We build ready-made wings for a large maker of model aircraft, under yearly price talks. Next season's thin wings need a digital micro servo that lies flat inside the wing and moves a control surface by a pushrod.

1. Quantity: 20,000 a year. Our customer's wing moulds, horns and receivers stay as they are, so the servo must fit them without changes.
2. Room: the bay in the wing is 11 mm deep. Along the output shaft the servo may measure 27 mm at most, and along its length 38 mm at most, over its fixings and the lead's exit.
3. Fixing: the frame has two lugs 25 mm apart and is open elsewhere. An M2 screw goes into each lug, at 28.6 mm pitch, through the depth of the wing and so square to the output shaft.
4. Horn: standard 25-tooth servo spline, 5.9 mm across, with 4 mm exposed and an M2.5 horn screw.
5. Pull: 5.5 kgf on a horn of 10 mm radius at stall on 7.4 V, which is 0.54 N m. A third of that, 0.18 N m, must be held for long periods. The pushrod runs along the length of the servo.
6. Motion: 600°/s at 7.4 V, and 60° each way under command. A fault must not carry the horn beyond 80° from the middle.
7. Supply and signal: 6 to 8.5 V from the receiver, with command pulses of 900 to 2100 microseconds at up to 250 Hz. The lead is at least 120 mm long and ends in a three-way JR plug for 0.64 mm square pins at 2.54 mm pitch.
8. Jamming: a surface that jams in flight must not burn the servo out while the receiver stays on.
9. Mass: 15 g at most, with lead and plug.
10. Surroundings: a closed, dry wing. No protection against water is needed. A faulty servo is swapped whole.

# The design

**What 0.54 N m means in an 11 mm bay**

The bay's depth decides most of this. With 0.8 mm walls, a 10 mm motor would need 11.6 mm, so I take a coreless motor 8 mm in diameter and 10 mm long. The case is then 10 mm thick, or 10.1 mm with its label. The motor gives 2.45 mN m at stall and runs free at 36,000 rpm.

Speed sets the gearing: 600°/s is 100 rpm, so the ratio should be near 350. I use 43/9 × 31/10 × 30/11 × 31/10 × 25/9 = 348. The torque then needs an efficiency of 0.54 / (0.00245 × 348) = 0.63. Five greased meshes at about 0.925 each give 0.68. Four stages on the same centres, without the 30/11, stop at 128:1 and about 0.23 N m.

**Folding five stages into the case**

With every gear on its own pin, motor and output would be 21.3 mm apart, and the case could not pass between lugs 25 mm apart. So the four intermediate gears share two fixed pins, two on each, and the three middle stages all have 4.1 mm centres. Motor to output is now 13.1 mm and the case is 23.2 mm long.

The next question is whether the train climbs or descends. If it climbs from the motor, five gear faces (7.1 mm) and their gaps stack up above the motor, with the upper bearing and the spline on top of that. The spline's end comes to about 27.2 mm, over the limit. I run the motor shaft up instead, put the first wheel at 17.1 mm above the base, and step down to an output gear at 9.15 mm. The broad last gear then uses the space in front of the motor, and the spline ends at 24 mm. The roof is at 20 mm; over the motor end it rises to a cored hump of 23 mm.

**Teeth**

The output gear has a pitch radius of 3.75 mm, so its teeth carry 0.54 / 0.00375 = 144 N. With a 3.1 mm face, module 0.3 and a form factor of 0.47, the root sees about 330 MPa. That rules out plastic, so all gears are case-hardened 16MnCr5. The figure is nominal: the pinion has only 0.39 mm of steel between its tooth roots and its bore, so its stress there, with notch and fatigue, must be worked out before release. The gear is 8.0 mm over its tips in 8.3 mm of room, so it can't grow.

My shop hobs nothing finer than module 0.3. It hobs the output gear and its pinion. The finer gears, module 0.15 and 0.2, are metal injection moulded, which also makes wheel and pinion one piece in the first three compound gears. The fourth is split: a hobbed pinion carries a moulded wheel on its turned-down teeth. The wheel is bonded with 0.02 mm of play, because a press fit would close the pinion's running bore.

**Pins standing in plastic**

The long pin, 1.27 mm, takes about 170 N at its lower end, a shear of 170 N / 1.27 mm² = 134 MPa, which is easy for hardened steel. Bending is harder on it: up to the middle of the last gear's face it is 170 × 1.7 / 0.20, or about 1,400 MPa. How far the gear's stiff bore relieves the pin, and whether it then lasts, isn't shown yet; if not, the pin must be thicker, and the pinions on it larger, as their hubs have no steel to spare. The plastic deck is the weak side, so the pin passes through a 0.8 mm steel plate just under the load and continues 2.8 mm into the deck.

The same plate makes the end stops. A lug under the output gear meets its straight edge at 70° either way. Moulded stops there would overhang the lower bearing's seat, and the bearing goes in from above.

The short pin, 0.97 mm, stands partly over the motor, where there is no depth for a seat. It gets a foot 2.8 mm across and 0.9 mm high, pressed into the case.

**Output shaft**

The spline is 5.9 mm across and the upper bearing's bore is 4 mm. A bearing with a 6 mm bore is about 10 mm outside, the whole width of the case. From below, the output gear blocks the way. So the spline is a separate stainless head, pressed onto a knurl after the bearing is on, and the horn screw threads into the shaft through it.

The bearings are 11.5 mm apart between centres. The tooth force along its line of action is 144 / cos 25° = 159 N, of which the upper bearing takes 53 N. A pushrod pull of 54 N at the very top of the spline adds 81 N. That makes 134 N against a static rating of about 140 N, with the horn square to the pushrod. At 60° the lever is only 5 mm, so the same torque pulls 108 N and the sum is 53 + 2 × 81 = 215 N.

**Case, position sensing and electronics**

At 20,000 a year the case is moulded, in PA6-GF30 with 0.5° of draft. It has three pieces, since the gears go into the middle one from above and the motor and board from below. The gear centres in the middle case all come from one half of its mould. The ears belong to the top cover and lie in its middle plane; a slide forms each.

A potentiometer grips a flat on the shaft's lower tip and reads the output directly. The board lies below it. The controller holds the current under 1.4 A, and under 0.4 A after a second of stall. The lead leaves through a soft sleeve squeezed in the lower seam, and no cable crosses a moving joint.

**Putting it together**

The lower bearing, stop plate and pins go into the middle case from above, and the motor is glued in from below. The wheels overlap one another and the shaft's flange, so shaft, fourth, second and third gears are laid in mesh in a nest, greased, and lowered together. The first gear and top cover follow. Then the potentiometer, board, sleeve and bottom cover go in from below, and four screws close all three case pieces. The motor and potentiometer are glued in, which suits a servo that is swapped whole.

**Check against the brief**

- Quantity: moulding, hobbing and bought parts suit 20,000. The small running bores are lapped and gauged by hand, which is slow. Four a servo make 80,000 a year, so the hours and their cost have to be settled before a price is offered.
- Room: met, at 10.1 mm thick (limit 11), 24 mm high (27), and 33.7 mm from ear tip to sleeve end (38).
- Fixing: the 2.1 mm slots take M2 screws at 28.6 mm pitch. The torque puts 0.54 / 0.0286 = 19 N on each ear, and 19 × 2.7 / (6.2 × 1.5² / 6) = 22 MPa at its root. The slots are open outward along the pushrod's line, and the screws' clamping alone may not hold the pull, 54 N in the middle and up to 1.08 × 108 = 116 N at 60° on 8.5 V. With slots 0.6 mm deeper the servo could slide 0.75 mm, or 4° at the horn. So their closed ends lie only 0.15 mm from the screws, and whichever way the pull goes, one of them bears on its screw with 116 / (2 × 1.5) = 39 MPa. Whether the clamping also prevents that last 0.15 mm is to be tested.
- Horn: met, with 25 teeth, 5.9 mm, 4 mm exposed and M2.5.
- Stall torque: not shown yet. The train must reach an efficiency of about 0.64, with the board's voltage drop counted, and my 0.68 is an estimate. To be tested; if it falls short, the motor needs more torque. The upper bearing is only 4% under its static rating at 7.4 V with the horn in the middle, and over it toward 60°. A horn of 9 mm would take it over too, and so would a stall at 8.5 V, where the 1.4 A limit allows about 8% more torque and 144 N. The worst is such a stall at 60°, with 1.08 × 215 = 232 N. The rating marks slight dents in the races, and handbooks allow ball bearings twice as much, here 280 N, where they turn slowly and needn't run smoothly. How the shaft turns after stalls at 8.5 V, in the middle and at 60° each way, is to be tested.
- Holding 0.18 N m: moving against it takes a third of the stall current, 0.43 A, or 0.43² × 5.5 = 1.0 W in the winding. Standing still takes 0.18 / 348 × 1.3 / 0.00245 = 0.27 A even without friction, so the 0.4 A that the controller allows after a second of stall is enough. To be tested in a closed bay.
- Speed: 36,000 / 348 gives 620°/s before friction, a thin margin. To be tested; if friction takes more than 3% of the motor's stall torque, the motor needs a faster winding and perhaps a higher current limit.
- Travel: met in angle, with 60° under command and stops at 70°, inside the 80° allowed. A run into a stop at full speed can load the teeth and the lug beyond stall, so that is to be worked out from the rotor's speed and inertia, and tested.
- Supply and signal: to be tested on the board with its firmware. Lead and plug: met, with over 140 mm of lead outside the sleeve.
- Jamming: the motor would not survive endless stall at full current, so this rests on the controller's cut-back. To be tested.
- Mass: met. The pieces add up to about 13.2 g of the 15 g with the lead, and that is the mass I state.
- Surroundings: met; the seams overlap but are not sealed.

Three other weak spots remain. Free play at the horn is an estimated 1.8°, and 2.7° with the loosest bores, because thin hubs leave no room for bushes. The brief sets no limit, so the buyer has yet to say whether the control surface may have that much. The gear seats must lie within 0.02 mm of each other, so the mould's centres have to be measured and corrected on first articles, or some last meshes will bind. And the short pin's seat is shallow, so its hold in the plastic needs a test.

design.py (build123d, millimetres) builds the pieces and their assembly, and ends with product, the parts list, where each made piece names the folder of its shop programs. Its other words: bodies: what moves as one, the first standing still; joins: how the copies of a body hold; joints: a tree, each at 0 in the pose drawn; couples: gears, screws, belts and cables; cables: drawn only; order: each copy with the way it comes from, and how far; show: about six seconds of the product at work; in_place: wound, tied or threaded where it sits; yearly: how many are made in a year; spec: the ratings, loads, sizes and flows of such a product; drives: what moves each axis; tools: tool points with their payload; tolerances: datums, sizes and fits that matter, by piece. Part 1 of 2:

FILE: design.py
"""Digital coreless micro servo, 10 mm thin, with upright ears and five metal gear stages.

z runs up the output shaft, y along the case toward the lead, x across it toward the label.
The origin is the middle of the underside; the three case pieces are drawn at their heights in the stack.
"""
from collections import namedtuple
from math import acos, cos, pi, radians, sin, tan

from build123d import *


# Case
CASE_W, CASE_L, CORNER_R = 10, 23.2, 0.5
LOW_SEAM, HIGH_SEAM, ROOF, HUMP_TOP = 3, 10, 20, 23
HUMP_FRONT, HUMP_FACE = -3.1, 3.7  # the hump's front corners are cut at 45 degrees
EDGE, DRAFT = 0.3, 0.5
WALL, FULL_WALL = 0.8, 1.3  # thin beside gears, motor and board, full elsewhere
CEILING = ROOF - WALL
LOW_INSET = (HIGH_SEAM - LOW_SEAM) * tan(radians(DRAFT))  # the case is widest at the high seam
DIMPLE_D, DIMPLE_DEPTH, PIP_D = 1.5, 0.25, 0.6
EAR_SPAN, EAR_T, EAR_H, EAR_Z, EAR_BLEND, EAR_TIP_R = 32.4, 1.5, 6.2, 16.3, 0.7, 0.3
SLOT_W, SLOT_PITCH = 2.1, 28.4  # clearance for M2 fixing screws at 28.6; the closed ends take the pushrod's pull
TONGUE_X, TONGUE_T, TONGUE_L, TONGUE_H, TONGUE_PLAY = 4.15, 0.35, 16, 0.5, 0.05
SCREW_X, SCREW_Y, SCREW_D, SCREW_L, SCREW_PITCH = 3.8, 10.4, 1.2, 13, 0.4
HEAD_D, HEAD_H, HEAD_SEAT, HEAD_PLAY = 2, 0.6, 0.7, 0.05
BOSS_R, CLEAR_D, PILOT_D, PILOT_DEPTH, SEAT_R = 1.2, 1.3, 1, 4.4, 1.85
SCREW_PLACES = [(sx * SCREW_X, sy * SCREW_Y) for sy in (1, -1) for sx in (1, -1)]
END_PLAY, CLEAR, BREAK, GLUE_GAP, PRESS = 0.05, 0.15, 0.1, 0.04, 0.01

# Gear train: 43/9 x 31/10 x 30/11 x 31/10 x 25/9 = 348 to 1
# Each pinion is shifted out and its wheel in by as much. Backlash and face are the wheel's; the pinion is wider.
Stage = namedtuple("Stage", "module pinion wheel pressure shift backlash face")
FIRST = Stage(0.15, 9, 43, 20, 0.4, 0.03, 0.5)
SECOND = Stage(0.2, 10, 31, 20, 0.4, 0.03, 0.5)
THIRD = Stage(0.2, 11, 30, 20, 0.4, 0.03, 0.9)  # at stall 24 N, 380 MPa nominal in the root
FOURTH = Stage(0.2, 10, 31, 25, 0.2, 0.03, 2.1)  # 68 N, 320 MPa
LAST = Stage(0.3, 9, 25, 25, 0.2, 0.035, 3.1)  # 144 N, 330 MPa
TOOTH_DEPTH, ROOT_ROUND = 2.25, 0.38  # in modules
BORE_PLAY = 0.03  # the least running play of a hardened gear on its pin, with room for grease; it comes off the pins
BORE_BAND = 0.025  # a bore may be so much over its size after hardening, never under
SEAT_BAND, PIN_SEAT_BAND = (-0.045, 0.045), (-0.02, 0.05)  # limits of the moulded seats: of bearings and foot, and of pins and the motor's nose
WHEEL_GAP = 0.35  # between wheels that overlap; 0.15 is left when the two stacks float toward each other
OUTPUT_Y = 6.4
LONG_PIN_Y = OUTPUT_Y - LAST.module * (LAST.pinion + LAST.wheel) / 2
SHORT_PIN_Y = LONG_PIN_Y - FOURTH.module * (FOURTH.pinion + FOURTH.wheel) / 2
MOTOR_Y = SHORT_PIN_Y - FIRST.module * (FIRST.pinion + FIRST.wheel) / 2
SPIGOT_D, BOND_GAP = 3, 0.02  # the fourth wheel slides onto its pinion's turned-down teeth and is bonded there
# At stall the long pin bears 170 N below and 70 N above; the short one 50 N below, 27 MPa on its foot, and 20 N above.
LONG_BORE, LONG_PIN, SHORT_BORE, PIN_TOP, PIN_BOSS_R = 1.3, 14, 1, 19.4, 1.5
LONG_PIN_D, SHORT_PIN_D = LONG_BORE - BORE_PLAY, SHORT_BORE - BORE_PLAY
FOOT_D, FOOT_H = 2.8, 0.9
LONG_PAD_Z, SHORT_PAD_Z = 9, 12.3  # the two stacks stand on steel: the stop plate and the short pin's foot
OUTPUT_GEAR_Z = LONG_PAD_Z + CLEAR
OUTPUT_GEAR_TOP = OUTPUT_GEAR_Z + LAST.face
FOURTH_WHEEL_Z = OUTPUT_GEAR_TOP + 2 * CLEAR
THIRD_WHEEL_Z = FOURTH_WHEEL_Z + FOURTH.face + WHEEL_GAP
SECOND_WHEEL_Z = THIRD_WHEEL_Z + THIRD.face + WHEEL_GAP
FIRST_WHEEL_Z = SECOND_WHEEL_Z + SECOND.face + WHEEL_GAP
FOURTH_Z, SECOND_Z = LONG_PAD_Z + END_PLAY, FOURTH_WHEEL_Z + FOURTH.face + END_PLAY
THIRD_Z, FIRST_Z = SHORT_PAD_Z + END_PLAY, THIRD_WHEEL_Z + THIRD.face + END_PLAY
LONG_STACK_TOP, SHORT_STACK_TOP = SECOND_WHEEL_Z + SECOND.face + END_PLAY, FIRST_WHEEL_Z + FIRST.face + END_PLAY
FOURTH_PINION, MOTOR_PINION = FOURTH_WHEEL_Z - FOURTH_Z, 1.2
MOTOR_PINION_Z = FIRST_WHEEL_Z + (FIRST.face - MOTOR_PINION) / 2

# Output: the standard 25-tooth servo spline, 5.9 across, with an M2.5 horn screw
SPLINE_TEETH, SPLINE_D, SPLINE_ROOT, SPLINE_LAND = 25, 5.9, 5.2, 0.15
SPLINE_TOP, SPLINE_FOOT, SPLINE_CHAMFER, ROOF_HOLE = 24, 19.7, 0.4, 6.1
HORN_THREAD, HORN_PITCH, HORN_DEPTH, HORN_DRILL_DEPTH, HORN_SINK = 2.5, 0.45, 4.5, 5.6, 3.4  # thread and depth
# The bearings are rated 140 N static; stall torque and a pushrod together put 134 N on the upper with the horn in the middle, and up to 232 N at 60 degrees on 8.5 V.
BEARING_OD, UPPER_BORE, UPPER_W, LOWER_BORE, LOWER_W, RING_T = 8, 4, 2, 3, 2.5, 0.55  # MR84 and MR83
UPPER_Z, LOWER_Z = 17.35, 5.6
COLLAR_Z, HUB_Z = UPPER_Z + UPPER_W, LOWER_Z + LOWER_W
# The shaft lies between the bearings: its hub takes a push on the horn to the lower, its flange a pull to the upper.
HUB_R, NECK_D, FLANGE_D, FLANGE_T = 2, 3.4, 4.8, 0.35
STUB_D, KNURL_BITE, HEAD_LIP, HEAD_HOLE = 3.8, 0.08, 0.7, 2.6  # the spline head is pressed onto a straight knurl
STUB_TOP = SPLINE_TOP - HEAD_LIP - END_PLAY
SHAFT_END, TIP_D, TIP_L, TIP_FLAT = 3.95, 2, 1.75, 0.6  # one flat, facing as the stop lug does, sets the potentiometer's zero
TRAVEL, STOP_ANGLE = 60, 70
LUG_R, LUG_FILLET, LUG_ANGLE = 3.25, 0.8, 90 - STOP_ANGLE  # the lug meets the stop plate's straight front edge
PLATE_W, PLATE_L, PLATE_T, PLATE_R, WELL_R = 7.6, 7, 0.8, 0.5, 4.15
PLATE_Z = LONG_PAD_Z - PLATE_T
PLATE_HOLE = LONG_PIN_D + 0.01  # a push fit that locates the long pin
DECK_Z, HOUSING_Z = PLATE_Z - WALL, 4.95  # the undersides of the deck and of the lower bearing's housing

# Motor, potentiometer and board
MOTOR_D, MOTOR_L, MOTOR_FACE, MOTOR_SHAFT_D, MOTOR_END_D, MOTOR_FLAT = 8, 10, 11, 0.8, 0.6, 0.2
MOTOR_SHAFT_L = MOTOR_PINION_Z + MOTOR_PINION - MOTOR_FACE
NOSE_D, NOSE_H, CAN_T, CAP_R, CAP_H = 2.6, 3.6, 0.4, 3.3, 0.8  # the nose carries the front bearing up toward the pinion
YOKE_T, WINDING_HUB_T = 0.9, 0.5  # the can's side wall is the magnet's return path
MAGNET_ID, MAGNET_OD, MAGNET_L, WINDING_ID, WINDING_OD, COMMUTATOR_D = 1.8, 4.6, 6.8, 4.8, 6, 1.8
HUB_TOP, CAN_END = -2 * CAN_T - MAGNET_L - BREAK, CAP_H - MOTOR_L
PEG_D, PEG_H, PEG_Y = 0.8, 0.5, -2.6  # a peg in the one hole of the motor's face clocks it
TAG_X, TAG_Y, MOTOR_WIRE_D = 2.2, 2.7, 0.6
TOWER_R, TOWER_BACK, TOWER_CAP_R, TOWER_BOSS_R = 4.9, -4.6, 3.8, 2.1
POT_D, POT_H, POT_FACE, POT_SHAFT_D, POT_GRIP = 7, 1.8, LOWER_Z - BREAK, 3, 0.04
POT_LEG_Y, POT_LEG_PITCH, POT_LEG_D, LEG_END = 3.5, 2, 0.5, 1.3
RIB_Y, POST_W = 4.6, 2
BOARD_W, BOARD_FROM, BOARD_TO, BOARD_T, BOARD_Z, BOARD_PLAY = 8, -2.3, 9.9, 0.6, 1.8, 0.15
BOARD_TOP, BOARD_GAP = BOARD_Z + BOARD_T, 0.2
MOTOR_PADS = [(side * 2.8, -1.2) for side in (-1, 1)]
POT_PADS = [(k * POT_LEG_PITCH, POT_LEG_Y) for k in (-1, 0, 1)]
POT_HOLE = POT_LEG_D + 0.2
FOAM_W, FOAM_L, FOAM_T, FOAM_Y = 3, 2, 1.5, -1.45  # squeezed by a third under the board's end

# Lead, sleeve, plug and labels
WIRE_D, SOLDER_Y = 1.2, 8.2
LEAD_PADS = [(k * WIRE_D, SOLDER_Y) for k in (-1, 0, 1)]
SLEEVE_L, SLEEVE_ROOT, SLEEVE_TIP, SLEEVE_R = 5.9, (6.6, 4.4), (5.4, 2.6), 0.5
NOTCH_W, NOTCH_H, LIP_W, LIP_H, LIP_T = 4.8, 2.4, 3.6, 3.8, 0.7
SLEEVE_NECK, SLEEVE_SQUEEZE = WALL + BREAK, 0.3  # the middle case and the bottom cover squeeze the neck onto the lead, which is also glued in
PLUG_PITCH, PLUG_L, PLUG_T = 2.54, 13.8, 2.6  # JR servo plug for 0.64 square pins
PLUG_STEPS = ((7.7, PLUG_L), (8.4, 5.3), (9.2, 1))  # width, and length from the rear
CAVITY_W, CAVITY_H, CONTACT_BOX, CONTACT_L, CONTACT_T = 1.9, 1.7, 1.6, 4, 0.2
LATCH_ROOT, LATCH_TIP, LATCH_W, WINDOW_L, PLUG_NOSE = 5, 8.6, 1.7, 1.4, 1.1
LATCH_STEP, CRIMP_FROM, CRIMP_L = 0.45, 2.5, 3
PLUG_AT = Location((0.8, 45.1, 5.9), (-17, -12, -9))
TIE_W, TIE_T, TIE_WIRE, TIE_R, TIE_LOOP, TIE_AT = 4.5, 0.15, 0.5, 1.7, (5, 6.4), Location((2, 49.6, 3.9), (0, -22, 0))
LABEL, STICKER, FILM_T, FILM_R, LABEL_Z, STICKER_Z = (18.5, 10.3), (5.6, 10.4), 0.1, 0.7, 9.7, 5.8
# The middle wire of the folded lead: x, y, z and the ribbon's roll about y.
LEAD_WAY = [
    (0.4, 22, 2.9, 5), (1.1, 25.6, 2.2, 12), (1.8, 29.7, 1.1, 20), (2.3, 36.2, 1.1, 20), (2.6, 42.3, 1.2, 20), (2.9, 47.1, 1.4, 20),
    (3.2, 51.6, 1.4, 20), (4.3, 56.9, 1.2, 20), (5.5, 61.2, 1.1, 20), (6, 63.9, 1.2, 20),
    (5.8, 65.5, 2.1, 20), (5.3, 64.8, 3.4, 20), (4.8, 62.6, 3.5, 20), (3.7, 57.8, 2.7, 20), (2.8, 51.7, 2.6, 20), (2.5, 47.1, 2.6, 20),
    (2.3, 42.1, 2.4, 20), (2.1, 36.1, 2.4, 20), (1.7, 31.2, 2.4, 20), (1.3, 28.8, 2.8, 20),
    (0.7, 28, 4.2, 20), (0.5, 29.4, 5.5, 20), (0.7, 32.9, 5.9, 20), (1.3, 37.1, 5.2, 20), (1.9, 42.3, 4, 20), (2.2, 47.1, 3.8, 20),
    (2.4, 51.7, 3.9, 20), (3.2, 56.5, 4, 18), (3.8, 60.8, 4.7, 15), (3.7, 64.1, 5.4, 12),
    (3.1, 65.6, 6.9, 10), (2.4, 64.7, 8.7, 10), (2, 62.3, 9.2, 10), (1.6, 57.8, 7.9, 14), (1.5, 54.1, 6.5, 18), (1.5, 51.5, 5.6, 20),
    (1.4, 48.6, 5.4, 18),
]

UP = (Align.CENTER, Align.CENTER, Align.MIN)
DOWN = (Align.CENTER, Align.CENTER, Align.MAX)


def level(z):
    return Plane.XY.offset(z)


def stacked(y, z, turn=90):
    """On the axis at y; turned so that a tooth points along the case."""
    return Location((0, y, z), (0, 0, turn))


def polar(radius, angle):
    return radius * cos(angle), radius * sin(angle)


def turned(*points):
    """The half section of a round piece, from (radius, height) corners."""
    with BuildSketch(Plane.XZ) as section:
        Polygon(*points, align=None)
    return section.sketch


def tapered(outline, start, end):
    """The outline at height start, drawn to height end with its sides leaning in by the draft."""
    with BuildPart() as prism:
        extrude(level(start) * outline, end - start, dir=(0, 0, 1))
        sides = [f for f in prism.faces() if abs(f.normal_at().Z) < 0.5]
        draft(sides, Plane((0, 0, start), z_dir=(0, 0, end - start)), DRAFT)
    return prism.part


# ---------------------------------------------------------------- case

def case_outline(inset=0):
    with BuildSketch() as outline:
        RectangleRounded(CASE_W - 2 * inset, CASE_L - 2 * inset, CORNER_R - inset)
    return outline.sketch


def corner_squares(radius):
    """The four corners of the case, out from a radius round each screw."""
    with BuildSketch() as corners:
        with GridLocations(2 * (SCREW_X + radius), 2 * (SCREW_Y + radius), 2, 2):
            RectangleRounded(4 * radius, 4 * radius, radius)
    return corners.sketch


def room_outline(inset=0, side=WALL, end=WALL):
    """What the walls and the screw bosses leave free."""
    with BuildSketch() as room:
        Rectangle(CASE_W - 2 * (side + inset), CASE_L - 2 * (end + inset))
        add(corner_squares(BOSS_R), mode=Mode.SUBTRACT)
    return room.sketch


def hump_zone(inset=0):
    front, half = HUMP_FRONT - inset, HUMP_FACE / 2 - inset * tan(radians(22.5))
    with BuildSketch() as zone:
        Polygon((half, front), (-half, front), (-half - CASE_W, front - CASE_W), (half + CASE_W, front - CASE_W), align=None)
    return zone.sketch


def tongues(play=0):
    """The two seam tongues; with play, the rebates that take them."""
    inner = TONGUE_X - (WALL / 4 if play else 0)
    outer = TONGUE_X + TONGUE_T + play
    with BuildSketch() as pair:
        with GridLocations(inner + outer, 0, 2, 1):
            Rectangle(outer - inner, TONGUE_L + 2 * play)
    return pair.sketch


def sleeve_notch():
    with BuildSketch(Plane.XZ.offset(-CASE_L / 2)) as notch:
        with Locations((0, LOW_SEAM)):
            RectangleRounded(NOTCH_W, NOTCH_H, SLEEVE_R)
    return notch.sketch


def ear(top_blend):
    """The forked ear at the lead's end, blended into the wall all round and drafted for a slide that leaves along y."""
    wall, tip = CASE_L / 2 - BREAK, EAR_SPAN / 2
    lean = (tip - wall) * tan(radians(DRAFT))
    with BuildPart() as fork:
        with BuildSketch(Plane.YZ) as side:
            top, bottom = EAR_Z + EAR_H / 2, EAR_Z - EAR_H / 2
            high, low = top + top_blend + END_PLAY, bottom - EAR_BLEND - END_PLAY
            Polygon((wall - EDGE, high), (wall - EDGE, low), (wall, low), (wall, bottom), (tip, bottom + lean), (tip, top - lean), (wall, top), (wall, high), align=None)
            for z, radius in ((top, top_blend), (bottom, EAR_BLEND)):
                fillet(side.vertices().sort_by_distance((wall, z))[0], radius)
            with BuildLine():
                near, far, half = SLOT_PITCH / 2, tip + EDGE, SLOT_W / 2
                Polyline((near, EAR_Z + half), (far, EAR_Z + half + lean), (far, EAR_Z - half - lean), (near, EAR_Z - half))
                ThreePointArc((near, EAR_Z - half), (near - half, EAR_Z), (near, EAR_Z + half))
            make_face(mode=Mode.SUBTRACT)
            fillet(side.vertices().group_by(Axis.X)[-1], EAR_TIP_R)
        extrude(amount=CASE_W / 2, both=True)
        with BuildSketch(level(HIGH_SEAM)) as plan:
            foot, half = EAR_T / 2 + EAR_BLEND + BREAK, EAR_T / 2
            right = [(foot, wall - WALL), (foot, wall), (half, wall), (half - lean, tip + EDGE)]
            Polygon(*right, *[(-x, y) for x, y in reversed(right)], align=None)
            fillet([v for v in plan.vertices() if abs(abs(v.X) - half) < 1e-6], EAR_BLEND)
        extrude(amount=ROOF, mode=Mode.INTERSECT)
    return fork.part


def cover_block(outline, top, edge):
    with BuildPart() as block:
        add(tapered(outline, HIGH_SEAM, top))
        edge(block.edges().group_by(Axis.Z)[-1], EDGE)
    return block.part


def make_top_cover():
    low, hump = cover_block(case_outline(), ROOF, chamfer), cover_block(case_outline() & hump_zone(), HUMP_TOP, fillet)
    ears, seat = [ear(ROOF - EDGE - EAR_Z - EAR_H / 2 - END_PLAY), ear(EAR_BLEND).rotate(Axis.Z, 180)], BEARING_OD / 2
    with BuildPart() as cover:
        add([low, hump, *ears])
        with Locations((0, 0, ROOF)):
            Cone(PIP_D / 2 + DIMPLE_DEPTH, DIMPLE_D / 2, DIMPLE_DEPTH, align=DOWN, mode=Mode.SUBTRACT)
        with Locations((0, 0, ROOF - DIMPLE_DEPTH)):
            Cylinder(PIP_D / 2, DIMPLE_DEPTH / 2, align=UP)
        # gear room; the hump is cored out
        add(tapered(room_outline(), HIGH_SEAM, CEILING), mode=Mode.SUBTRACT)
        add(tapered(room_outline(0, FULL_WALL, FULL_WALL) & hump_zone(FULL_WALL), HIGH_SEAM, HUMP_TOP - FULL_WALL), mode=Mode.SUBTRACT)
        # bearing housing, and the long pin's boss: closed above the first wheel, and beside it only a thrust face for the second gear
        with BuildSketch(level(CEILING)):
            with Locations((0, OUTPUT_Y)):
                Circle(seat + WALL)
                Rectangle(CASE_W - WALL, CASE_L / 2 - WALL / 2 - OUTPUT_Y, align=(Align.CENTER, Align.MIN))
        extrude(amount=UPPER_Z - CEILING)
        with Locations((0, LONG_PIN_Y, CEILING)):
            Cylinder(PIN_BOSS_R, CEILING - LONG_STACK_TOP, align=DOWN)
        with Locations((0, LONG_PIN_Y - EDGE, SHORT_STACK_TOP + CLEAR)):
            Box(3 * PIN_BOSS_R, 2 * PIN_BOSS_R, UPPER_W, align=(Align.CENTER, Align.MAX, Align.MAX), mode=Mode.SUBTRACT)
        # the short pin's boss, and a rib between the two
        with Locations((0, SHORT_PIN_Y, CEILING + WALL / 2)):
            Cylinder(PIN_BOSS_R, CEILING + WALL / 2 - SHORT_STACK_TOP, align=DOWN)
        with Locations((0, (SHORT_PIN_Y + LONG_PIN_Y) / 2, CEILING)):
            Box(WALL, LONG_PIN_Y - SHORT_PIN_Y, WALL, align=DOWN)
        with Locations((0, OUTPUT_Y, UPPER_Z)):
            Cylinder(seat, UPPER_W + END_PLAY, align=UP, mode=Mode.SUBTRACT)
            Cone(seat + BREAK, seat, EDGE, align=UP, mode=Mode.SUBTRACT)
            Cylinder(seat + BREAK, UPPER_Z - LONG_STACK_TOP, align=DOWN, mode=Mode.SUBTRACT)
            Cylinder(ROOF_HOLE / 2, ROOF - UPPER_Z, align=UP, mode=Mode.SUBTRACT)
        for y, d, mouth in ((LONG_PIN_Y, LONG_PIN_D, LONG_STACK_TOP), (SHORT_PIN_Y, SHORT_PIN_D, SHORT_STACK_TOP)):
            with Locations((0, y, mouth)):
                Cylinder(d / 2, PIN_TOP + BREAK - mouth, align=UP, mode=Mode.SUBTRACT)
                Cone(d / 2 + BREAK, d / 2, BREAK, align=UP, mode=Mode.SUBTRACT)
        with Locations([(x, y, HIGH_SEAM) for x, y in SCREW_PLACES]):
            Cylinder(PILOT_D / 2, PILOT_DEPTH, align=UP, mode=Mode.SUBTRACT)
            Cone(CLEAR_D / 2, PILOT_D / 2, EDGE, align=UP, mode=Mode.SUBTRACT)
        extrude(level(HIGH_SEAM) * tongues(TONGUE_PLAY), TONGUE_H + END_PLAY, dir=(0, 0, 1), mode=Mode.SUBTRACT)
    return cover.part


def drafted(radius, height):
    return radius - height * tan(radians(DRAFT))


def board_room():
    """Under the deck, in front of the motor's wall."""
    height = DECK_Z - LOW_SEAM
    with BuildPart() as room:
        add(tapered(room_outline(LOW_INSET, FULL_WALL), LOW_SEAM, LOW_SEAM + height))
        with Locations((0, MOTOR_Y, LOW_SEAM)):
            Cone(TOWER_R, drafted(TOWER_R, -height), height, align=UP, mode=Mode.SUBTRACT)
            Box(CASE_W, CASE_L, height, align=(Align.CENTER, Align.MAX, Align.MIN), mode=Mode.SUBTRACT)
    return room.part


def motor_tower():
    """Open at the sides and the back, where the top cover's wall takes its place."""
    height = MOTOR_FACE + WALL - HIGH_SEAM
    with BuildPart() as tower:
        with Locations((0, MOTOR_Y, HIGH_SEAM)):
            Cone(TOWER_R, drafted(TOWER_R, height), height, align=UP)
        with BuildSketch(level(HIGH_SEAM)):
            with Locations((0, TOWER_BACK)):
                Rectangle(2 * TONGUE_X, CASE_L, align=(Align.CENTER, Align.MIN))
        extrude(amount=height, taper=DRAFT, mode=Mode.INTERSECT)
    return tower.part


def make_middle_case():
    room, tower, bore, seat = board_room(), motor_tower(), (MOTOR_D + GLUE_GAP) / 2, BEARING_OD / 2 - PRESS
    with BuildPart() as case:
        add(tapered(case_outline(), HIGH_SEAM, LOW_SEAM))
        add(room, mode=Mode.SUBTRACT)
        # the motor's tower, with the seat of the short pin's foot on its cap
        add(tower)
        with Locations((0, MOTOR_Y, MOTOR_FACE)):
            Cylinder(TOWER_CAP_R, WALL, align=UP)
        with Locations((0, SHORT_PIN_Y, HIGH_SEAM)):
            Cylinder(TOWER_BOSS_R, SHORT_PAD_Z - END_PLAY - HIGH_SEAM, align=UP)
        with Locations((0, SHORT_PIN_Y, SHORT_PAD_Z)):
            Cylinder(FOOT_D / 2 - PRESS, FOOT_H, align=DOWN, mode=Mode.SUBTRACT)
            Cone(FOOT_D / 2 - PRESS, FOOT_D / 2 + CLEAR, CLEAR, align=DOWN, mode=Mode.SUBTRACT)
        with Locations((0, MOTOR_Y, MOTOR_FACE)):
            Cone(drafted(bore, LOW_SEAM - MOTOR_FACE), bore, MOTOR_FACE - LOW_SEAM, align=DOWN, mode=Mode.SUBTRACT)
            Cylinder(NOSE_D / 2, WALL, align=UP, mode=Mode.SUBTRACT)
            Cone(NOSE_D / 2 + 2 * BREAK, NOSE_D / 2, 2 * BREAK, align=UP, mode=Mode.SUBTRACT)
            with Locations((0, PEG_Y)):
                Cone(PEG_D / 2 - BREAK, PEG_D / 2, PEG_H, align=DOWN)
        # lower bearing housing with the long pin's boss: the bearing goes in from above onto a shoulder, the potentiometer from below
        with BuildSketch(level(HOUSING_Z)):
            with Locations((0, OUTPUT_Y)):
                Circle(BEARING_OD / 2 + WALL)
            with Locations((0, LONG_PIN_Y)):
                Circle(PIN_BOSS_R)
            with Locations((0, RIB_Y - WALL / 2)):
                Rectangle(CASE_W - WALL, CASE_L / 2 - RIB_Y, align=(Align.CENTER, Align.MIN))
        extrude(amount=DECK_Z - HOUSING_Z)
        with Locations((0, OUTPUT_Y, PLATE_Z)):
            Cylinder(WELL_R, HIGH_SEAM - PLATE_Z, align=UP, mode=Mode.SUBTRACT)
            Cylinder(seat, PLATE_Z - LOWER_Z, align=DOWN, mode=Mode.SUBTRACT)
            Cone(seat, seat + BREAK, EDGE, align=DOWN, mode=Mode.SUBTRACT)
            Cylinder((POT_D + GLUE_GAP) / 2, PLATE_Z - HOUSING_Z, align=DOWN, mode=Mode.SUBTRACT)
        # the stop plate's pocket and the long pin's seat, both push fits
        with BuildSketch(level(PLATE_Z)):
            with Locations((0, OUTPUT_Y)):
                RectangleRounded(PLATE_W, PLATE_L, PLATE_R, align=(Align.CENTER, Align.MAX))
        extrude(amount=HIGH_SEAM - PLATE_Z, mode=Mode.SUBTRACT)
        with Locations((0, LONG_PIN_Y, PIN_TOP)):
            Cylinder(LONG_PIN_D / 2, LONG_PIN, align=DOWN, mode=Mode.SUBTRACT)
        with Locations((0, LONG_PIN_Y, PLATE_Z)):
            Cone(LONG_PIN_D / 2, LONG_PIN_D / 2 + BREAK, BREAK, align=DOWN, mode=Mode.SUBTRACT)
        # two ribs clock the potentiometer; they and a post under the motor's wall hold the board down
        for outer, top, foot in ((TONGUE_X + TONGUE_T, HOUSING_Z, LOW_SEAM), (BOARD_W / 2 + BREAK, LOW_SEAM, BOARD_TOP)):
            with BuildSketch(level(top)):
                with Locations((0, RIB_Y)):
                    Rectangle(2 * outer, WALL)
                    Rectangle(POT_D + GLUE_GAP, WALL, mode=Mode.SUBTRACT)
            extrude(amount=foot - top, taper=DRAFT)
        with Locations((0, MOTOR_Y + (bore + TOWER_R) / 2, LOW_SEAM)):
            Box(POST_W, WALL / 2, LOW_SEAM - BOARD_TOP, align=DOWN)
        extrude(level(HIGH_SEAM) * tongues(), TONGUE_H, dir=(0, 0, 1))
        extrude(level(LOW_SEAM) * tongues(), TONGUE_H, dir=(0, 0, -1))
        extrude(sleeve_notch(), WALL + 2 * BREAK, dir=(0, -1, 0), mode=Mode.SUBTRACT)
        with Locations([(x, y, LOW_SEAM) for x, y in SCREW_PLACES]):
            Cylinder(CLEAR_D / 2, HIGH_SEAM - LOW_SEAM, align=UP, mode=Mode.SUBTRACT)
    return case.part


def make_bottom_cover():
    with BuildPart() as cover:
        add(tapered(case_outline(LOW_INSET), LOW_SEAM, 0))
        chamfer(cover.edges().group_by(Axis.Z)[0], EDGE)
        add(tapered(room_outline(LOW_INSET), LOW_SEAM, WALL), mode=Mode.SUBTRACT)
        with Locations((0, MOTOR_Y, BOARD_Z - BOARD_GAP)):  # room behind the motor's can
            Box(MOTOR_D / 2, MOTOR_D + 2 * CLEAR, LOW_SEAM, align=UP, mode=Mode.SUBTRACT)
        with BuildSketch(level(WALL)):  # seats just under the board and the can, over the screw heads' recesses
            add(corner_squares(SEAT_R))
            Rectangle(CASE_W - WALL, CASE_L - WALL, mode=Mode.INTERSECT)
        extrude(amount=BOARD_Z - BOARD_GAP - WALL)
        extrude(corner_squares(HEAD_D / 2 + HEAD_PLAY), HEAD_SEAT, dir=(0, 0, 1), mode=Mode.SUBTRACT)
        with Locations(SCREW_PLACES):
            Cylinder(CLEAR_D / 2, LOW_SEAM, align=UP, mode=Mode.SUBTRACT)
        extrude(level(LOW_SEAM) * tongues(TONGUE_PLAY), TONGUE_H + END_PLAY, dir=(0, 0, -1), mode=Mode.SUBTRACT)
        extrude(sleeve_notch(), WALL + 2 * BREAK, dir=(0, -1, 0), mode=Mode.SUBTRACT)
    return cover.part


def make_case_screw():
    with BuildPart() as screw:
        Cylinder(HEAD_D / 2, HEAD_H, align=UP)
        fillet(screw.edges().group_by(Axis.Z)[-1], HEAD_H / 2)
        Cylinder(SCREW_D / 2, SCREW_L, align=DOWN)
        chamfer(screw.edges().group_by(Axis.Z)[0], SCREW_D / 5)
        with BuildSketch(level(HEAD_H)):
            Rectangle(SCREW_D, SCREW_D / 4)
            Rectangle(SCREW_D / 4, SCREW_D)
        extrude(amount=-0.7 * HEAD_H, mode=Mode.SUBTRACT)
    return screw.part


# ---------------------------------------------------------------- gears

def tip_radius(stage, teeth, shift):
    return stage.module * (teeth / 2 + 1 + shift)


def gear_outline(stage, teeth, shift, backlash):
    """Involute teeth with fully rounded roots, the first on +x."""
    pressure, pitch, tip = radians(stage.pressure), stage.module * teeth / 2, tip_radius(stage, teeth, shift)
    base, root = pitch * cos(pressure), tip - TOOTH_DEPTH * stage.module
    thickness = stage.module * (pi / 2 + 2 * shift * tan(pressure)) - backlash
    foot = max(base, root + ROOT_ROUND * stage.module)

    def flank(r, tooth, side):
        roll = acos(min(base / r, 1))
        return polar(r, 2 * pi * tooth / teeth + side * (thickness / 2 / pitch + tan(pressure) - pressure - tan(roll) + roll))

    with BuildSketch() as outline:
        with BuildLine():
            for k in range(teeth):
                for side in (-1, 1):
                    Spline(*(flank(foot + share * (tip - foot), k, side) for share in (0, 0.15, 0.4, 0.7, 1)))
                RadiusArc(flank(tip, k, -1), flank(tip, k, 1), -tip)
                ThreePointArc(flank(foot, k, 1), polar(root, 2 * pi * (k + 0.5) / teeth), flank(foot, k + 1, -1))
        make_face()
    return outline.sketch


def pinion_outline(stage, thinner=0):
    return gear_outline(stage, stage.pinion, stage.shift, thinner)


def wheel_outline(stage):
    return gear_outline(stage, stage.wheel, -stage.shift, stage.backlash)


def running_bore(d, length):
    """The half section of a gear's bore, with a lead-in at each end."""
    r = d / 2
    return turned((0, 0), (r + BREAK, 0), (r, BREAK), (r, length - BREAK), (r + BREAK, length), (0, length))


def compound_gear(driven, driving, pinion_width, bore):
    """Pinion below, wheel above. Moulded in steel as one piece, since no hob is finer than module 0.3"""
    pinion, wheel = pinion_outline(driving), wheel_outline(driven)
    with BuildPart() as gear:
        extrude(pinion, pinion_width, dir=(0, 0, 1))
        extrude(level(pinion_width) * wheel, driven.face, dir=(0, 0, 1))
        revolve(running_bore(bore, pinion_width + driven.face), Axis.Z, mode=Mode.SUBTRACT)
    return gear.part


def make_motor_pinion():
    """Bonded onto the end of the motor's shaft, whose flat carries the torque; a press fit would crack the hardened hub."""
    outline = pinion_outline(FIRST)
    with BuildPart() as pinion:
        extrude(outline, MOTOR_PINION, dir=(0, 0, 1))
        with BuildSketch():
            Circle((MOTOR_END_D + BOND_GAP) / 2)
            with Locations((MOTOR_FLAT + BOND_GAP / 2, 0)):
                Rectangle(MOTOR_END_D, MOTOR_END_D, align=(Align.MIN, Align.CENTER), mode=Mode.SUBTRACT)
        extrude(amount=MOTOR_PINION, mode=Mode.SUBTRACT)
    return pinion.part


def make_first_gear():
    return compound_gear(FIRST, SECOND, FIRST_WHEEL_Z - FIRST_Z, SHORT_BORE)


def make_second_gear():
    return compound_gear(SECOND, THIRD, SECOND_WHEEL_Z - SECOND_Z, LONG_BORE)


def make_third_gear():
    return compound_gear(THIRD, FOURTH, THIRD_WHEEL_Z - THIRD_Z, SHORT_BORE)


def make_fourth_wheel():
    """Its splined bore is a slip fit on the flanks and tips of the pinion's spigot, so that the pinion's running bore keeps its size."""
    outline, teeth = wheel_outline(FOURTH), pinion_outline(LAST, -BOND_GAP)
    with BuildPart() as wheel:
        extrude(outline, FOURTH.face, dir=(0, 0, 1))
        with BuildSketch():
            add(teeth)
            Circle((SPIGOT_D + BOND_GAP) / 2, mode=Mode.INTERSECT)
            Circle(LAST.module * LAST.pinion / 2 - BREAK)
        extrude(amount=FOURTH.face, mode=Mode.SUBTRACT)
    return wheel.part


def make_fourth_pinion():
    """Toothed from end to end; under the wheel the teeth are turned down to a spigot."""
    outline, top = pinion_outline(LAST), FOURTH_PINION + FOURTH.face
    r, past = SPIGOT_D / 2, tip_radius(LAST, LAST.pinion, LAST.shift) + BREAK
    with BuildPart() as pinion:
        extrude(outline, top, dir=(0, 0, 1))
        revolve(turned((r, FOURTH_PINION), (past, FOURTH_PINION), (past, top), (r - BREAK, top), (r, top - BREAK)), Axis.Z, mode=Mode.SUBTRACT)
        revolve(running_bore(LONG_BORE, top), Axis.Z, mode=Mode.SUBTRACT)
    return pinion.part


def lower_profile():
    """(radius, height) of the output shaft from its tip to its gear: tip, lower journal, hub, and the disc that the lug is milled from."""
    tip, journal, step = TIP_D / 2, LOWER_BORE / 2, SHAFT_END + TIP_L
    corners = [(tip - 2 * BREAK, SHAFT_END), (tip, SHAFT_END + EDGE), (tip, step), (journal - 2 * BREAK, step), (journal, step + EDGE), (journal, HUB_Z),
               (HUB_R, HUB_Z), (HUB_R, HUB_Z + 2 * BREAK), (LUG_R, HUB_Z + 2 * BREAK), (LUG_R, OUTPUT_GEAR_Z)]
    return [(r, z - SHAFT_END) for r, z in corners]


def upper_profile():
    """The same from its gear upward: neck, flange, upper journal and knurled stub."""
    neck, flange, journal, stub = NECK_D / 2, FLANGE_D / 2, UPPER_BORE / 2, STUB_D / 2
    corners = [(neck, OUTPUT_GEAR_TOP), (neck, UPPER_Z - FLANGE_T), (flange, UPPER_Z - FLANGE_T), (flange, UPPER_Z), (journal, UPPER_Z),
               (journal, COLLAR_Z - EDGE), (stub, COLLAR_Z), (stub, STUB_TOP - EDGE), (stub - 2 * BREAK, STUB_TOP)]
    return [(r, z - SHAFT_END) for r, z in corners]


def drill_point(d):
    return d / 2 / tan(radians(59))


def lug_outline():
    """The hub with its stop lug toward +x."""
    with BuildSketch() as lug:
        Circle(HUB_R)
        Polygon((0, 0), *(polar(2 * LUG_R, radians(side * LUG_ANGLE)) for side in (-1, 1)), align=None)
        fillet([v for v in lug.vertices() if 0 < v.X < LUG_R], LUG_FILLET)
    return lug.sketch


def make_output_shaft():
    """Shaft, output gear and stop lug in one piece of steel; the horn's screw goes into it through the spline head."""
    teeth, lug, length = wheel_outline(LAST), lug_outline(), STUB_TOP - SHAFT_END
    core, thread = (HORN_THREAD - HORN_PITCH) / 2, HORN_THREAD / 2
    end, floor = SPLINE_TOP - HORN_DEPTH - SHAFT_END, SPLINE_TOP - HORN_DRILL_DEPTH - SHAFT_END
    with BuildPart() as shaft:
        revolve(turned((0, 0), *lower_profile(), *upper_profile(), (0, length)), Axis.Z)
        with BuildSketch():
            Circle(WELL_R)
            add(lug, mode=Mode.SUBTRACT)
        extrude(amount=OUTPUT_GEAR_Z - SHAFT_END, mode=Mode.SUBTRACT)
        extrude(level(OUTPUT_GEAR_Z - SHAFT_END) * teeth, LAST.face, dir=(0, 0, 1))
        with Locations((TIP_FLAT, 0)):
            Box(TIP_D, TIP_D, TIP_L, align=(Align.MIN, Align.CENTER, Align.MIN), mode=Mode.SUBTRACT)
        revolve(turned((0, length), (thread + BREAK, length), (thread, length - BREAK), (thread, end), (core, end), (core, floor),
                       (0, floor - drill_point(2 * core))), Axis.Z, mode=Mode.SUBTRACT)
    return shaft.part


def spline_corners():
    """V teeth with a land at tip and root."""
    step, corners = 2 * pi / SPLINE_TEETH, []
    for k in range(SPLINE_TEETH):
        for diameter, middle in ((SPLINE_D, k * step), (SPLINE_ROOT, (k + 0.5) * step)):
            corners += [polar(diameter / 2, middle + side * SPLINE_LAND / diameter) for side in (-1, 1)]
    return corners


def head_profile(rim, hole):
    """(radius, height) of the spline head, from its bore's floor round the outside to its countersink."""
    bore, collar, face = (STUB_D - KNURL_BITE) / 2, FLANGE_D / 2, SPLINE_D / 2 - SPLINE_CHAMFER
    foot, top = SPLINE_FOOT - COLLAR_Z, SPLINE_TOP - COLLAR_Z
    return [(hole, top - HEAD_LIP), (bore, top - HEAD_LIP), (bore, EDGE), (bore + 2 * BREAK, 0), (collar, 0), (collar, foot), (rim, foot),
            (rim, top - rim + face), (face, top), (HORN_SINK / 2, top), (hole, top - (HORN_SINK - HEAD_HOLE) / 2)]


def make_spline_head():
    """Its collar shuts the upper inner ring in against the shaft's flange.
    Moulded in stainless steel, since no hob is fine enough for the spline"""
    with BuildPart() as head:
        revolve(turned(*head_profile(ROOF_HOLE / 2, HEAD_HOLE / 2)), Axis.Z)
        with BuildSketch():
            Polygon(*spline_corners(), align=None)
        extrude(amount=SPLINE_TOP - COLLAR_Z, mode=Mode.INTERSECT)
    return head.part


def plate_corners():
    """(x, y, radius) about the output axis: a rectangle, notched round the hub."""
    side, notch = PLATE_W / 2, HUB_R + CLEAR
    right = [(side, -PLATE_L, PLATE_R), (side, 0, PLATE_R), (notch + BREAK / 2, 0, PLATE_R), (notch + BREAK / 2, -notch - PLATE_R - BREAK, notch)]
    return right + [(-x, y, r) for x, y, r in reversed(right)]


def make_stop_plate():
    """Stops the lug both ways, seats the long pin in steel and covers the lower bearing, which could not pass moulded stops."""
    with BuildPart() as plate:
        with BuildSketch() as outline:
            Polygon(*[(x, y) for x, y, _ in plate_corners()], align=None)
            for x, y, radius in plate_corners():
                fillet(outline.vertices().sort_by_distance((x, y))[0], radius)
            with Locations((0, LONG_PIN_Y - OUTPUT_Y)):
                Circle(PLATE_HOLE / 2, mode=Mode.SUBTRACT)
        extrude(amount=PLATE_T)
    return plate.part


def make_long_pin():
    with BuildPart() as pin:
        Cylinder(LONG_PIN_D / 2, LONG_PIN, align=UP)
        chamfer(pin.edges().filter_by(GeomType.CIRCLE), CLEAR)
    return pin.part


def short_pin_profile(stock=0):
    """(radius, height): the pin stands over the motor, where there is no depth for a seat, so a broad foot spreads its load."""
    foot, shank, length = FOOT_D / 2 + stock, SHORT_PIN_D / 2 + stock, PIN_TOP - SHORT_PAD_Z + FOOT_H
    return [(0, 0), (foot - BREAK, 0), (foot, BREAK), (foot, FOOT_H + stock), (shank + BREAK, FOOT_H + stock), (shank, FOOT_H + stock + BREAK),
            (shank, length - CLEAR), (shank - CLEAR, length), (0, length)]


def make_short_pin():
    with BuildPart() as pin:
        revolve(turned(*short_pin_profile()), Axis.Z)
    return pin.part


def inner_ring(bore, w):
    r = bore / 2
    with BuildPart() as ring:
        revolve(turned((r, BREAK), (r + BREAK, 0), (r + RING_T, 0), (r + RING_T, w), (r + BREAK, w), (r, w - BREAK)), Axis.Z)
    return ring.part


def outer_ring(bore, w):
    r, land, race = BEARING_OD / 2, BEARING_OD / 2 - RING_T, bore / 2 + RING_T + GLUE_GAP / 2
    with BuildPart() as ring:
        revolve(turned((race, EDGE), (land, EDGE), (land, 0), (r - BREAK, 0), (r, BREAK), (r, w - BREAK), (r - BREAK, w), (land, w), (land, w - EDGE), (race, w - EDGE)), Axis.Z)
    return ring.part


def make_upper_inner_ring():
    return inner_ring(UPPER_BORE, UPPER_W)


def make_upper_outer_ring():
    return outer_ring(UPPER_BORE, UPPER_W)


def make_lower_inner_ring():
    return inner_ring(LOWER_BORE, LOWER_W)


def make_lower_outer_ring():
    return outer_ring(LOWER_BORE, LOWER_W)


# ---------------------------------------------------------------- motor, potentiometer, board

def make_motor_can():
    """Front face on z = 0: shell, and the bearing tube that runs on into the nose."""
    r, bore, tube, nose = MOTOR_D / 2, (MOTOR_SHAFT_D + GLUE_GAP) / 2, MAGNET_ID / 2, NOSE_D / 2
    with BuildPart() as can:
        revolve(turned((bore, NOSE_H), (nose - EDGE, NOSE_H), (nose, NOSE_H - EDGE), (nose, 0), (r - EDGE, 0), (r, -EDGE), (r, CAN_END), (r - YOKE_T, CAN_END),
                       (r - YOKE_T, -CAN_T), (tube, -CAN_T), (tube, -2 * CAN_T - MAGNET_L), (bore, -2 * CAN_T - MAGNET_L)), Axis.Z)
        with Locations((0, PEG_Y)):
            Cylinder((PEG_D + GLUE_GAP) / 2, CAN_T, align=DOWN, mode=Mode.SUBTRACT)
    return can.part


def make_motor_cap():
    """The insulating end cap, with its two brushes and the tags from which the leads leave sideways."""
    rim = MOTOR_D / 2 - YOKE_T
    with BuildPart() as cap:
        revolve(turned((0, -MOTOR_L), (CAP_R, -MOTOR_L), (CAP_R, CAN_END), (rim, CAN_END), (rim, CAN_END + CAP_H), (rim - EDGE, CAN_END + CAP_H),
                       (rim - EDGE, CAN_END), (0, CAN_END)), Axis.Z)
        for side in (1, -1):
            with Locations((side * TAG_X, TAG_Y, CAN_END - BREAK)):
                Box(MOTOR_WIRE_D, TAG_Y / 2, MOTOR_WIRE_D, align=(Align.CENTER, Align.MAX, Align.MAX))
            with Locations((side * (COMMUTATOR_D + BREAK + GLUE_GAP) / 2, -EDGE, CAN_END + EDGE)):
                Box(BREAK, rim, CAN_T, align=(Align.CENTER, Align.MIN, Align.MIN))
    return cap.part


def make_motor_magnet():
    with BuildPart() as magnet:
        with Locations((0, 0, -2 * CAN_T)):
            Cylinder(MAGNET_OD / 2, MAGNET_L, align=DOWN)
            Cylinder(MAGNET_ID / 2, MAGNET_L, align=DOWN, mode=Mode.SUBTRACT)
    return magnet.part


def make_motor_rotor():
    """Shaft, winding hub and commutator."""
    r, tip, end = MOTOR_SHAFT_D / 2, MOTOR_END_D / 2, CAN_END + END_PLAY
    shoulder, back = MOTOR_PINION_Z - MOTOR_FACE, HUB_TOP - WINDING_HUB_T
    with BuildPart() as rotor:
        revolve(turned((0, MOTOR_SHAFT_L), (tip - BREAK / 2, MOTOR_SHAFT_L), (tip, MOTOR_SHAFT_L - BREAK), (tip, shoulder), (r, shoulder),
                       (r, HUB_TOP), (WINDING_ID / 2, HUB_TOP), (WINDING_ID / 2, back), (COMMUTATOR_D / 2, back),
                       (COMMUTATOR_D / 2, end + BREAK), (r, end), (0, end)), Axis.Z)
        with Locations((0, -MOTOR_FLAT, shoulder)):  # the pinion stops at the end of this flat
            Box(MOTOR_SHAFT_D, MOTOR_SHAFT_D, MOTOR_PINION, align=(Align.CENTER, Align.MAX, Align.MIN), mode=Mode.SUBTRACT)
    return rotor.part


def make_motor_winding():
    back = HUB_TOP - WINDING_HUB_T
    with BuildPart() as cup:
        revolve(turned((WINDING_ID / 2, -2 * CAN_T), (WINDING_OD / 2, -2 * CAN_T), (WINDING_OD / 2, back), (WINDING_ID / 2, back)), Axis.Z)
    return cup.part


def make_pot_case():
    """Front face on z = 0; its round front is the pilot, and the corners of its square half stop under the bearing's housing."""
    with BuildPart() as case:
        Cylinder(POT_D / 2, POT_H, align=DOWN)
        chamfer(case.edges().group_by(Axis.Z)[-1], 2 * BREAK)
        with Locations((0, 0, -POT_H)):
            Box(POT_D, POT_D / 2, POT_H - POT_FACE + HOUSING_Z, align=(Align.CENTER, Align.MAX, Align.MIN))
        with Locations((0, 0, -POT_H / 2)):
            Cylinder((POT_SHAFT_D + BREAK) / 2, POT_H, mode=Mode.SUBTRACT)
            Cylinder(POT_D / 2 - WALL, WALL, mode=Mode.SUBTRACT)
        with Locations((0, POT_LEG_Y - OUTPUT_Y, -POT_H)):
            with GridLocations(POT_LEG_PITCH, 0, 3, 1):
                Cylinder(POT_LEG_D / 2, POT_FACE - POT_H - LEG_END, align=DOWN)
    return case.part

def make_pot_shaft():
    """Hollow, with its wiper disc. Its D-hole grips the output shaft's tip without play, and the disc has twice that shaft's end play each way."""
    with BuildPart() as shaft:
        with Locations((0, 0, -POT_H / 2)):
            Cylinder(POT_SHAFT_D / 2, POT_H - 2 * BREAK)
            Cylinder(POT_D / 2 - WALL - 2 * BREAK, WALL - 4 * END_PLAY)
        with BuildSketch():
            Circle((TIP_D - POT_GRIP) / 2)
            with Locations((TIP_FLAT - POT_GRIP / 2, 0)):
                Rectangle(TIP_D, TIP_D, align=(Align.MIN, Align.CENTER), mode=Mode.SUBTRACT)
        extrude(amount=-POT_H, mode=Mode.SUBTRACT)
    return shaft.part


def board_outline():
    """It ends short of the motor."""
    with BuildSketch() as outline:
        with Locations((0, (BOARD_FROM + BOARD_TO) / 2)):
            Rectangle(BOARD_W, BOARD_TO - BOARD_FROM)
        add(corner_squares(BOSS_R + BOARD_PLAY), mode=Mode.SUBTRACT)
    return outline.sketch


def make_control_board():
    with BuildPart() as board:
        extrude(board_outline(), BOARD_T, dir=(0, 0, 1))
        with Locations(POT_PADS):
            Cylinder(POT_HOLE / 2, BOARD_T, align=UP, mode=Mode.SUBTRACT)
    return board.part


def flat_cut(size, thickness):
    with BuildPart() as sheet:
        with BuildSketch():
            RectangleRounded(*size, FILM_R)
        extrude(amount=thickness)
    return sheet.part


def make_insulating_pad():
    return flat_cut((FOAM_W, FOAM_L), FOAM_T)


def make_side_label():
    return flat_cut(LABEL, FILM_T)


def make_end_sticker():
    return flat_cut(STICKER, FILM_T)


# ---------------------------------------------------------------- lead

def across(y):
    return Plane.XZ.offset(-y)


def wire_tunnel():
    with BuildSketch() as tunnel:
        SlotOverall(3 * WIRE_D, WIRE_D)
    return tunnel.sketch


def make_cable_sleeve():
    """y = 0 is the outside of the case's end wall."""
    with BuildPart() as sleeve:
        for y, size in ((0, SLEEVE_ROOT), (SLEEVE_L, SLEEVE_TIP)):
            with BuildSketch(across(y)):
                RectangleRounded(*size, SLEEVE_R)
        loft()
        with BuildSketch(across(0)):
            RectangleRounded(NOTCH_W, NOTCH_H + SLEEVE_SQUEEZE, SLEEVE_R)
        extrude(amount=SLEEVE_NECK + LIP_T)
        with BuildSketch(across(-SLEEVE_NECK)):
            RectangleRounded(LIP_W, LIP_H, SLEEVE_R)
        extrude(amount=LIP_T)
        extrude(across(0) * wire_tunnel(), SLEEVE_L, both=True, mode=Mode.SUBTRACT)
    return sleeve.part


def make_plug_housing():
    """The rear face lies on y = 0, the sockets look toward -y."""
    top, rear = PLUG_T / 2, (Align.CENTER, Align.MAX, Align.CENTER)
    with BuildPart() as housing:
        width = PLUG_STEPS[0][0]
        Box(width, PLUG_L, PLUG_T, align=rear)
        chamfer(housing.edges().filter_by(Axis.Y).group_by(Axis.Z)[0], EDGE)  # the plug's key
        for step_w, step_l in PLUG_STEPS[1:]:
            Box(step_w, step_l, PLUG_T, align=rear)
        with GridLocations(PLUG_PITCH, 0, 3, 1):
            Box(CAVITY_W, PLUG_L - PLUG_NOSE, CAVITY_H, align=rear, mode=Mode.SUBTRACT)
            Box(1, PLUG_L, 1, align=rear, mode=Mode.SUBTRACT)
        with BuildSketch(across(-PLUG_L)):
            with GridLocations(PLUG_PITCH, 0, 3, 1):
                Rectangle(2, 2)
        extrude(amount=-0.6, taper=40, mode=Mode.SUBTRACT)
        with BuildSketch(level(top)):  # the window and slots that free the three latch tongues
            with Locations((0, -LATCH_TIP)):
                Rectangle(width, WINDOW_L, align=(Align.CENTER, Align.MAX))
            with Locations((0, -LATCH_ROOT)):
                with GridLocations(PLUG_PITCH, 0, 4, 1):
                    Rectangle(PLUG_PITCH - LATCH_W, LATCH_TIP - LATCH_ROOT, align=(Align.CENTER, Align.MAX))
        extrude(amount=-(top - CAVITY_H / 2 + 2 * BREAK), mode=Mode.SUBTRACT)
        with Locations((0, -LATCH_TIP, top)):  # the tongues' tips are stepped
            Box(width, 2 * LATCH_STEP, LATCH_STEP, mode=Mode.SUBTRACT)
        with BuildSketch(Plane.YZ):
            Polygon((-LATCH_TIP, CAVITY_H / 2), (-LATCH_TIP, CAVITY_H / 2 - 0.4), (-LATCH_TIP + 1.2, CAVITY_H / 2), align=None)
        barbs = extrude(amount=LATCH_W / 2 - BREAK, both=True, mode=Mode.PRIVATE)
        with GridLocations(PLUG_PITCH, 0, 3, 1):
            add(barbs)
    return housing.part


def make_plug_contact():
    front = PLUG_NOSE - PLUG_L + END_PLAY
    with BuildPart() as contact:
        with BuildSketch(across(front)):
            RectangleRounded(CONTACT_BOX, CONTACT_BOX, CONTACT_T)
            Rectangle(CONTACT_BOX - 2 * CONTACT_T, CONTACT_BOX - 2 * CONTACT_T, mode=Mode.SUBTRACT)
        extrude(amount=-CONTACT_L)
        with Locations((0, front, -CONTACT_BOX / 2)):
            Box(WIRE_D / 2, -front - CRIMP_FROM, CONTACT_T, align=(Align.CENTER, Align.MIN, Align.MIN))
        with BuildSketch(across(-CRIMP_FROM)):
            Circle(CONTACT_BOX / 2 - PRESS)
            Circle(WIRE_D / 2 + PRESS, mode=Mode.SUBTRACT)
        extrude(amount=CRIMP_L)
    return contact.part


def make_twist_tie():
    w, h = TIE_LOOP
    with BuildPart() as tie:
        for thickness, width in ((TIE_T, TIE_W), (TIE_T + TIE_WIRE / 2, TIE_WIRE)):  # foil, and the wire along its middle
            with BuildSketch(across(0)):
                RectangleRounded(w + 2 * thickness, h + 2 * thickness, TIE_R + thickness)
                RectangleRounded(w, h, TIE_R, mode=Mode.SUBTRACT)
            extrude(amount=width / 2, both=True)
        with BuildSketch(Plane.YZ.offset(-w / 2 - TIE_T / 2)):  # the twisted ends, folded down
            with Locations((TIE_W / 5, h / 2 - 2 * WIRE_D)):
                SlotOverall(TIE_W * 0.7, 3 * TIE_WIRE, rotation=60)
        extrude(amount=-TIE_WIRE)
    return tie.part


def wire_way(k):
    """Wire k = -1, 0, 1 of the ribbon, from its pad on the board to its crimp in the plug."""
    x, ahead, back = k * WIRE_D, [0, 1, 0], list(-Plane(PLUG_AT).y_dir)
    way = [["case", [x, y, LOW_SEAM], ahead] for y in (SOLDER_Y, CASE_L / 2, CASE_L / 2 + SLEEVE_L)]
    way += [["case", [mx + x * cos(radians(roll)), y, z + x * sin(radians(roll))]] for mx, y, z, roll in LEAD_WAY]
    return way + [["case", list((PLUG_AT * Location((k * PLUG_PITCH, y, 0))).position), back] for y in (0, -CRIMP_FROM - CRIMP_L)]


def motor_way(pad):
    """A motor lead, from its tag on the end cap to its pad under the board."""
    (x, y), ahead = pad, [0, 1, 0]
    return [["case", [TAG_X * x / abs(x), MOTOR_Y + TAG_Y, MOTOR_FACE - MOTOR_L + CAP_H / 2], ahead], ["case", [x, y, BOARD_Z - MOTOR_WIRE_D / 2], ahead]]


if __name__ == "__main__":
    screw, contact = make_case_screw(), make_plug_contact()
    motor_at = Location((0, MOTOR_Y, MOTOR_FACE))
    sticker_at = Location((0, (HIGH_SEAM - STICKER_Z) * tan(radians(DRAFT)) - CASE_L / 2, STICKER_Z), (90 + DRAFT, 0, 0))
    assembly = Compound(children=[
        Location() * make_middle_case(),  # Middle case-1
        Location() * make_top_cover(),  # Top cover-1
        Location() * make_bottom_cover(),  # Bottom cover-1
        *[Location((x, y, HEAD_SEAT), (180, 0, 0)) * screw for x, y in SCREW_PLACES],  # Case screw
        stacked(OUTPUT_Y, SHAFT_END) * make_output_shaft(),  # Output shaft-1
        stacked(OUTPUT_Y, COLLAR_Z) * make_spline_head(),  # Spline head-1
        stacked(OUTPUT_Y, UPPER_Z) * make_upper_inner_ring(),  # Upper inner ring-1
        stacked(OUTPUT_Y, UPPER_Z) * make_upper_outer_ring(),  # Upper outer ring-1
        stacked(OUTPUT_Y, LOWER_Z) * make_lower_inner_ring(),  # Lower inner ring-1
        stacked(OUTPUT_Y, LOWER_Z) * make_lower_outer_ring(),  # Lower outer ring-1
        stacked(LONG_PIN_Y, PIN_TOP - LONG_PIN) * make_long_pin(),  # Long pin-1
        stacked(SHORT_PIN_Y, SHORT_PAD_Z - FOOT_H) * make_short_pin(),  # Short pin-1
        stacked(OUTPUT_Y, PLATE_Z, 0) * make_stop_plate(),  # Stop plate-1
        stacked(LONG_PIN_Y, FOURTH_Z) * make_fourth_pinion(),  # Fourth pinion-1
        stacked(LONG_PIN_Y, FOURTH_WHEEL_Z) * make_fourth_wheel(),  # Fourth wheel-1
        stacked(SHORT_PIN_Y, THIRD_Z, -90) * make_third_gear(),  # Third gear-1
        stacked(LONG_PIN_Y, SECOND_Z) * make_second_gear(),  # Second gear-1
        stacked(SHORT_PIN_Y, FIRST_Z, -90) * make_first_gear(),  # First gear-1
        stacked(MOTOR_Y, MOTOR_PINION_Z, -90) * make_motor_pinion(),  # Motor pinion-1
        motor_at * make_motor_can(),  # Motor can-1
        motor_at * make_motor_cap(),  # Motor cap-1
        motor_at * make_motor_magnet(),  # Motor magnet-1
        motor_at * make_motor_rotor(),  # Motor rotor-1
        motor_at * make_motor_winding(),  # Motor winding-1
        stacked(OUTPUT_Y, POT_FACE, 0) * make_pot_case(),  # Potentiometer case-1
        stacked(OUTPUT_Y, POT_FACE) * make_pot_shaft(),  # Potentiometer shaft-1
        Location((0, 0, BOARD_Z)) * make_control_board(),  # Control board-1
        Location((0, FOAM_Y, WALL)) * make_insulating_pad(),  # Insulating pad-1
        Location((0, CASE_L / 2 - END_PLAY, LOW_SEAM)) * make_cable_sleeve(),  # Cable sleeve-1
        PLUG_AT * make_plug_housing(),  # Plug housing-1
        *[PLUG_AT * Location((k * PLUG_PITCH, 0, 0)) * contact for k in (-1, 0, 1)],  # Plug contact
        TIE_AT * make_twist_tie(),  # Twist tie-1
        Location((CASE_W / 2, 0, LABEL_Z), (90, 90, 0)) * make_side_label(),  # Side label-1
        sticker_at * make_end_sticker(),  # End sticker-1
    ])


def made(folder, material, finish):
    return {"folder": folder, "material": material, "finish": finish}


def bought(name, material, finish, grams, **more):
    return {"bought": name, "material": material, "finish": finish, "grams": grams, **more}


def hinge(name, y, z, **more):
    return {"name": name, "type": "hinge", "on": "case", "moves": name, "at": [0, y, z], "axis": [0, 0, 1], **more}


def mesh(follows, drive, stage, *between):
    return {"follows": follows, "drive": drive, "ratio": -stage.wheel / stage.pinion, "between": list(between)}


def lapped_bore(d):
    """A gear's running bore, as it is gauged after hardening and lapping."""
    return {"features": [{"at": [0, 0, 1], "d": d, "size": [0, BORE_BAND], "ra": 0.4}]}


def gear_seats(*seats):
    """The seats in a case piece that set the gears' centres, each as (y, z, diameter, limits)."""
    return {"features": [{"at": [0, y, z], "d": d, "size": list(band)} for y, z, d, band in seats]}


def put(*copies, way=(0, 0, 1), travel=15):
    return {"put": list(copies), "from": list(way), "travel": travel}


CASE_PLASTIC, CASE_BLACK, GEAR_STEEL = "PA6-GF30", "#3a393e plastic", "case-hardening steel 16MnCr5"
BELOW, BEHIND = (0, 0, -1), (0, -1, 0)
# Wound to order: 315 turns of 0.085 wire in five coils
MOTOR = "coreless motor 8 x 10, magnet N48SH, shaft 0.8 with flatted end 0.6, two leads, 7.4 V, 5.5 ohm, 36000 rpm, 2.45 mN m at 1.3 A"
POT = "servo potentiometer 7 mm, 5k linear, 200 degrees, hollow shaft with D-hole 2"
UPPER_BEARING, LOWER_BEARING = "ball bearing MR84, 4 x 8 x 2, greased", "ball bearing MR83, 3 x 8 x 2.5, greased"
GREASE = "synthetic lithium grease with PTFE, NLGI 1, safe on plastics"

product = {
    "name": "Digital coreless micro servo, 23.2 x 10 x 23",
    "yearly": 20000,
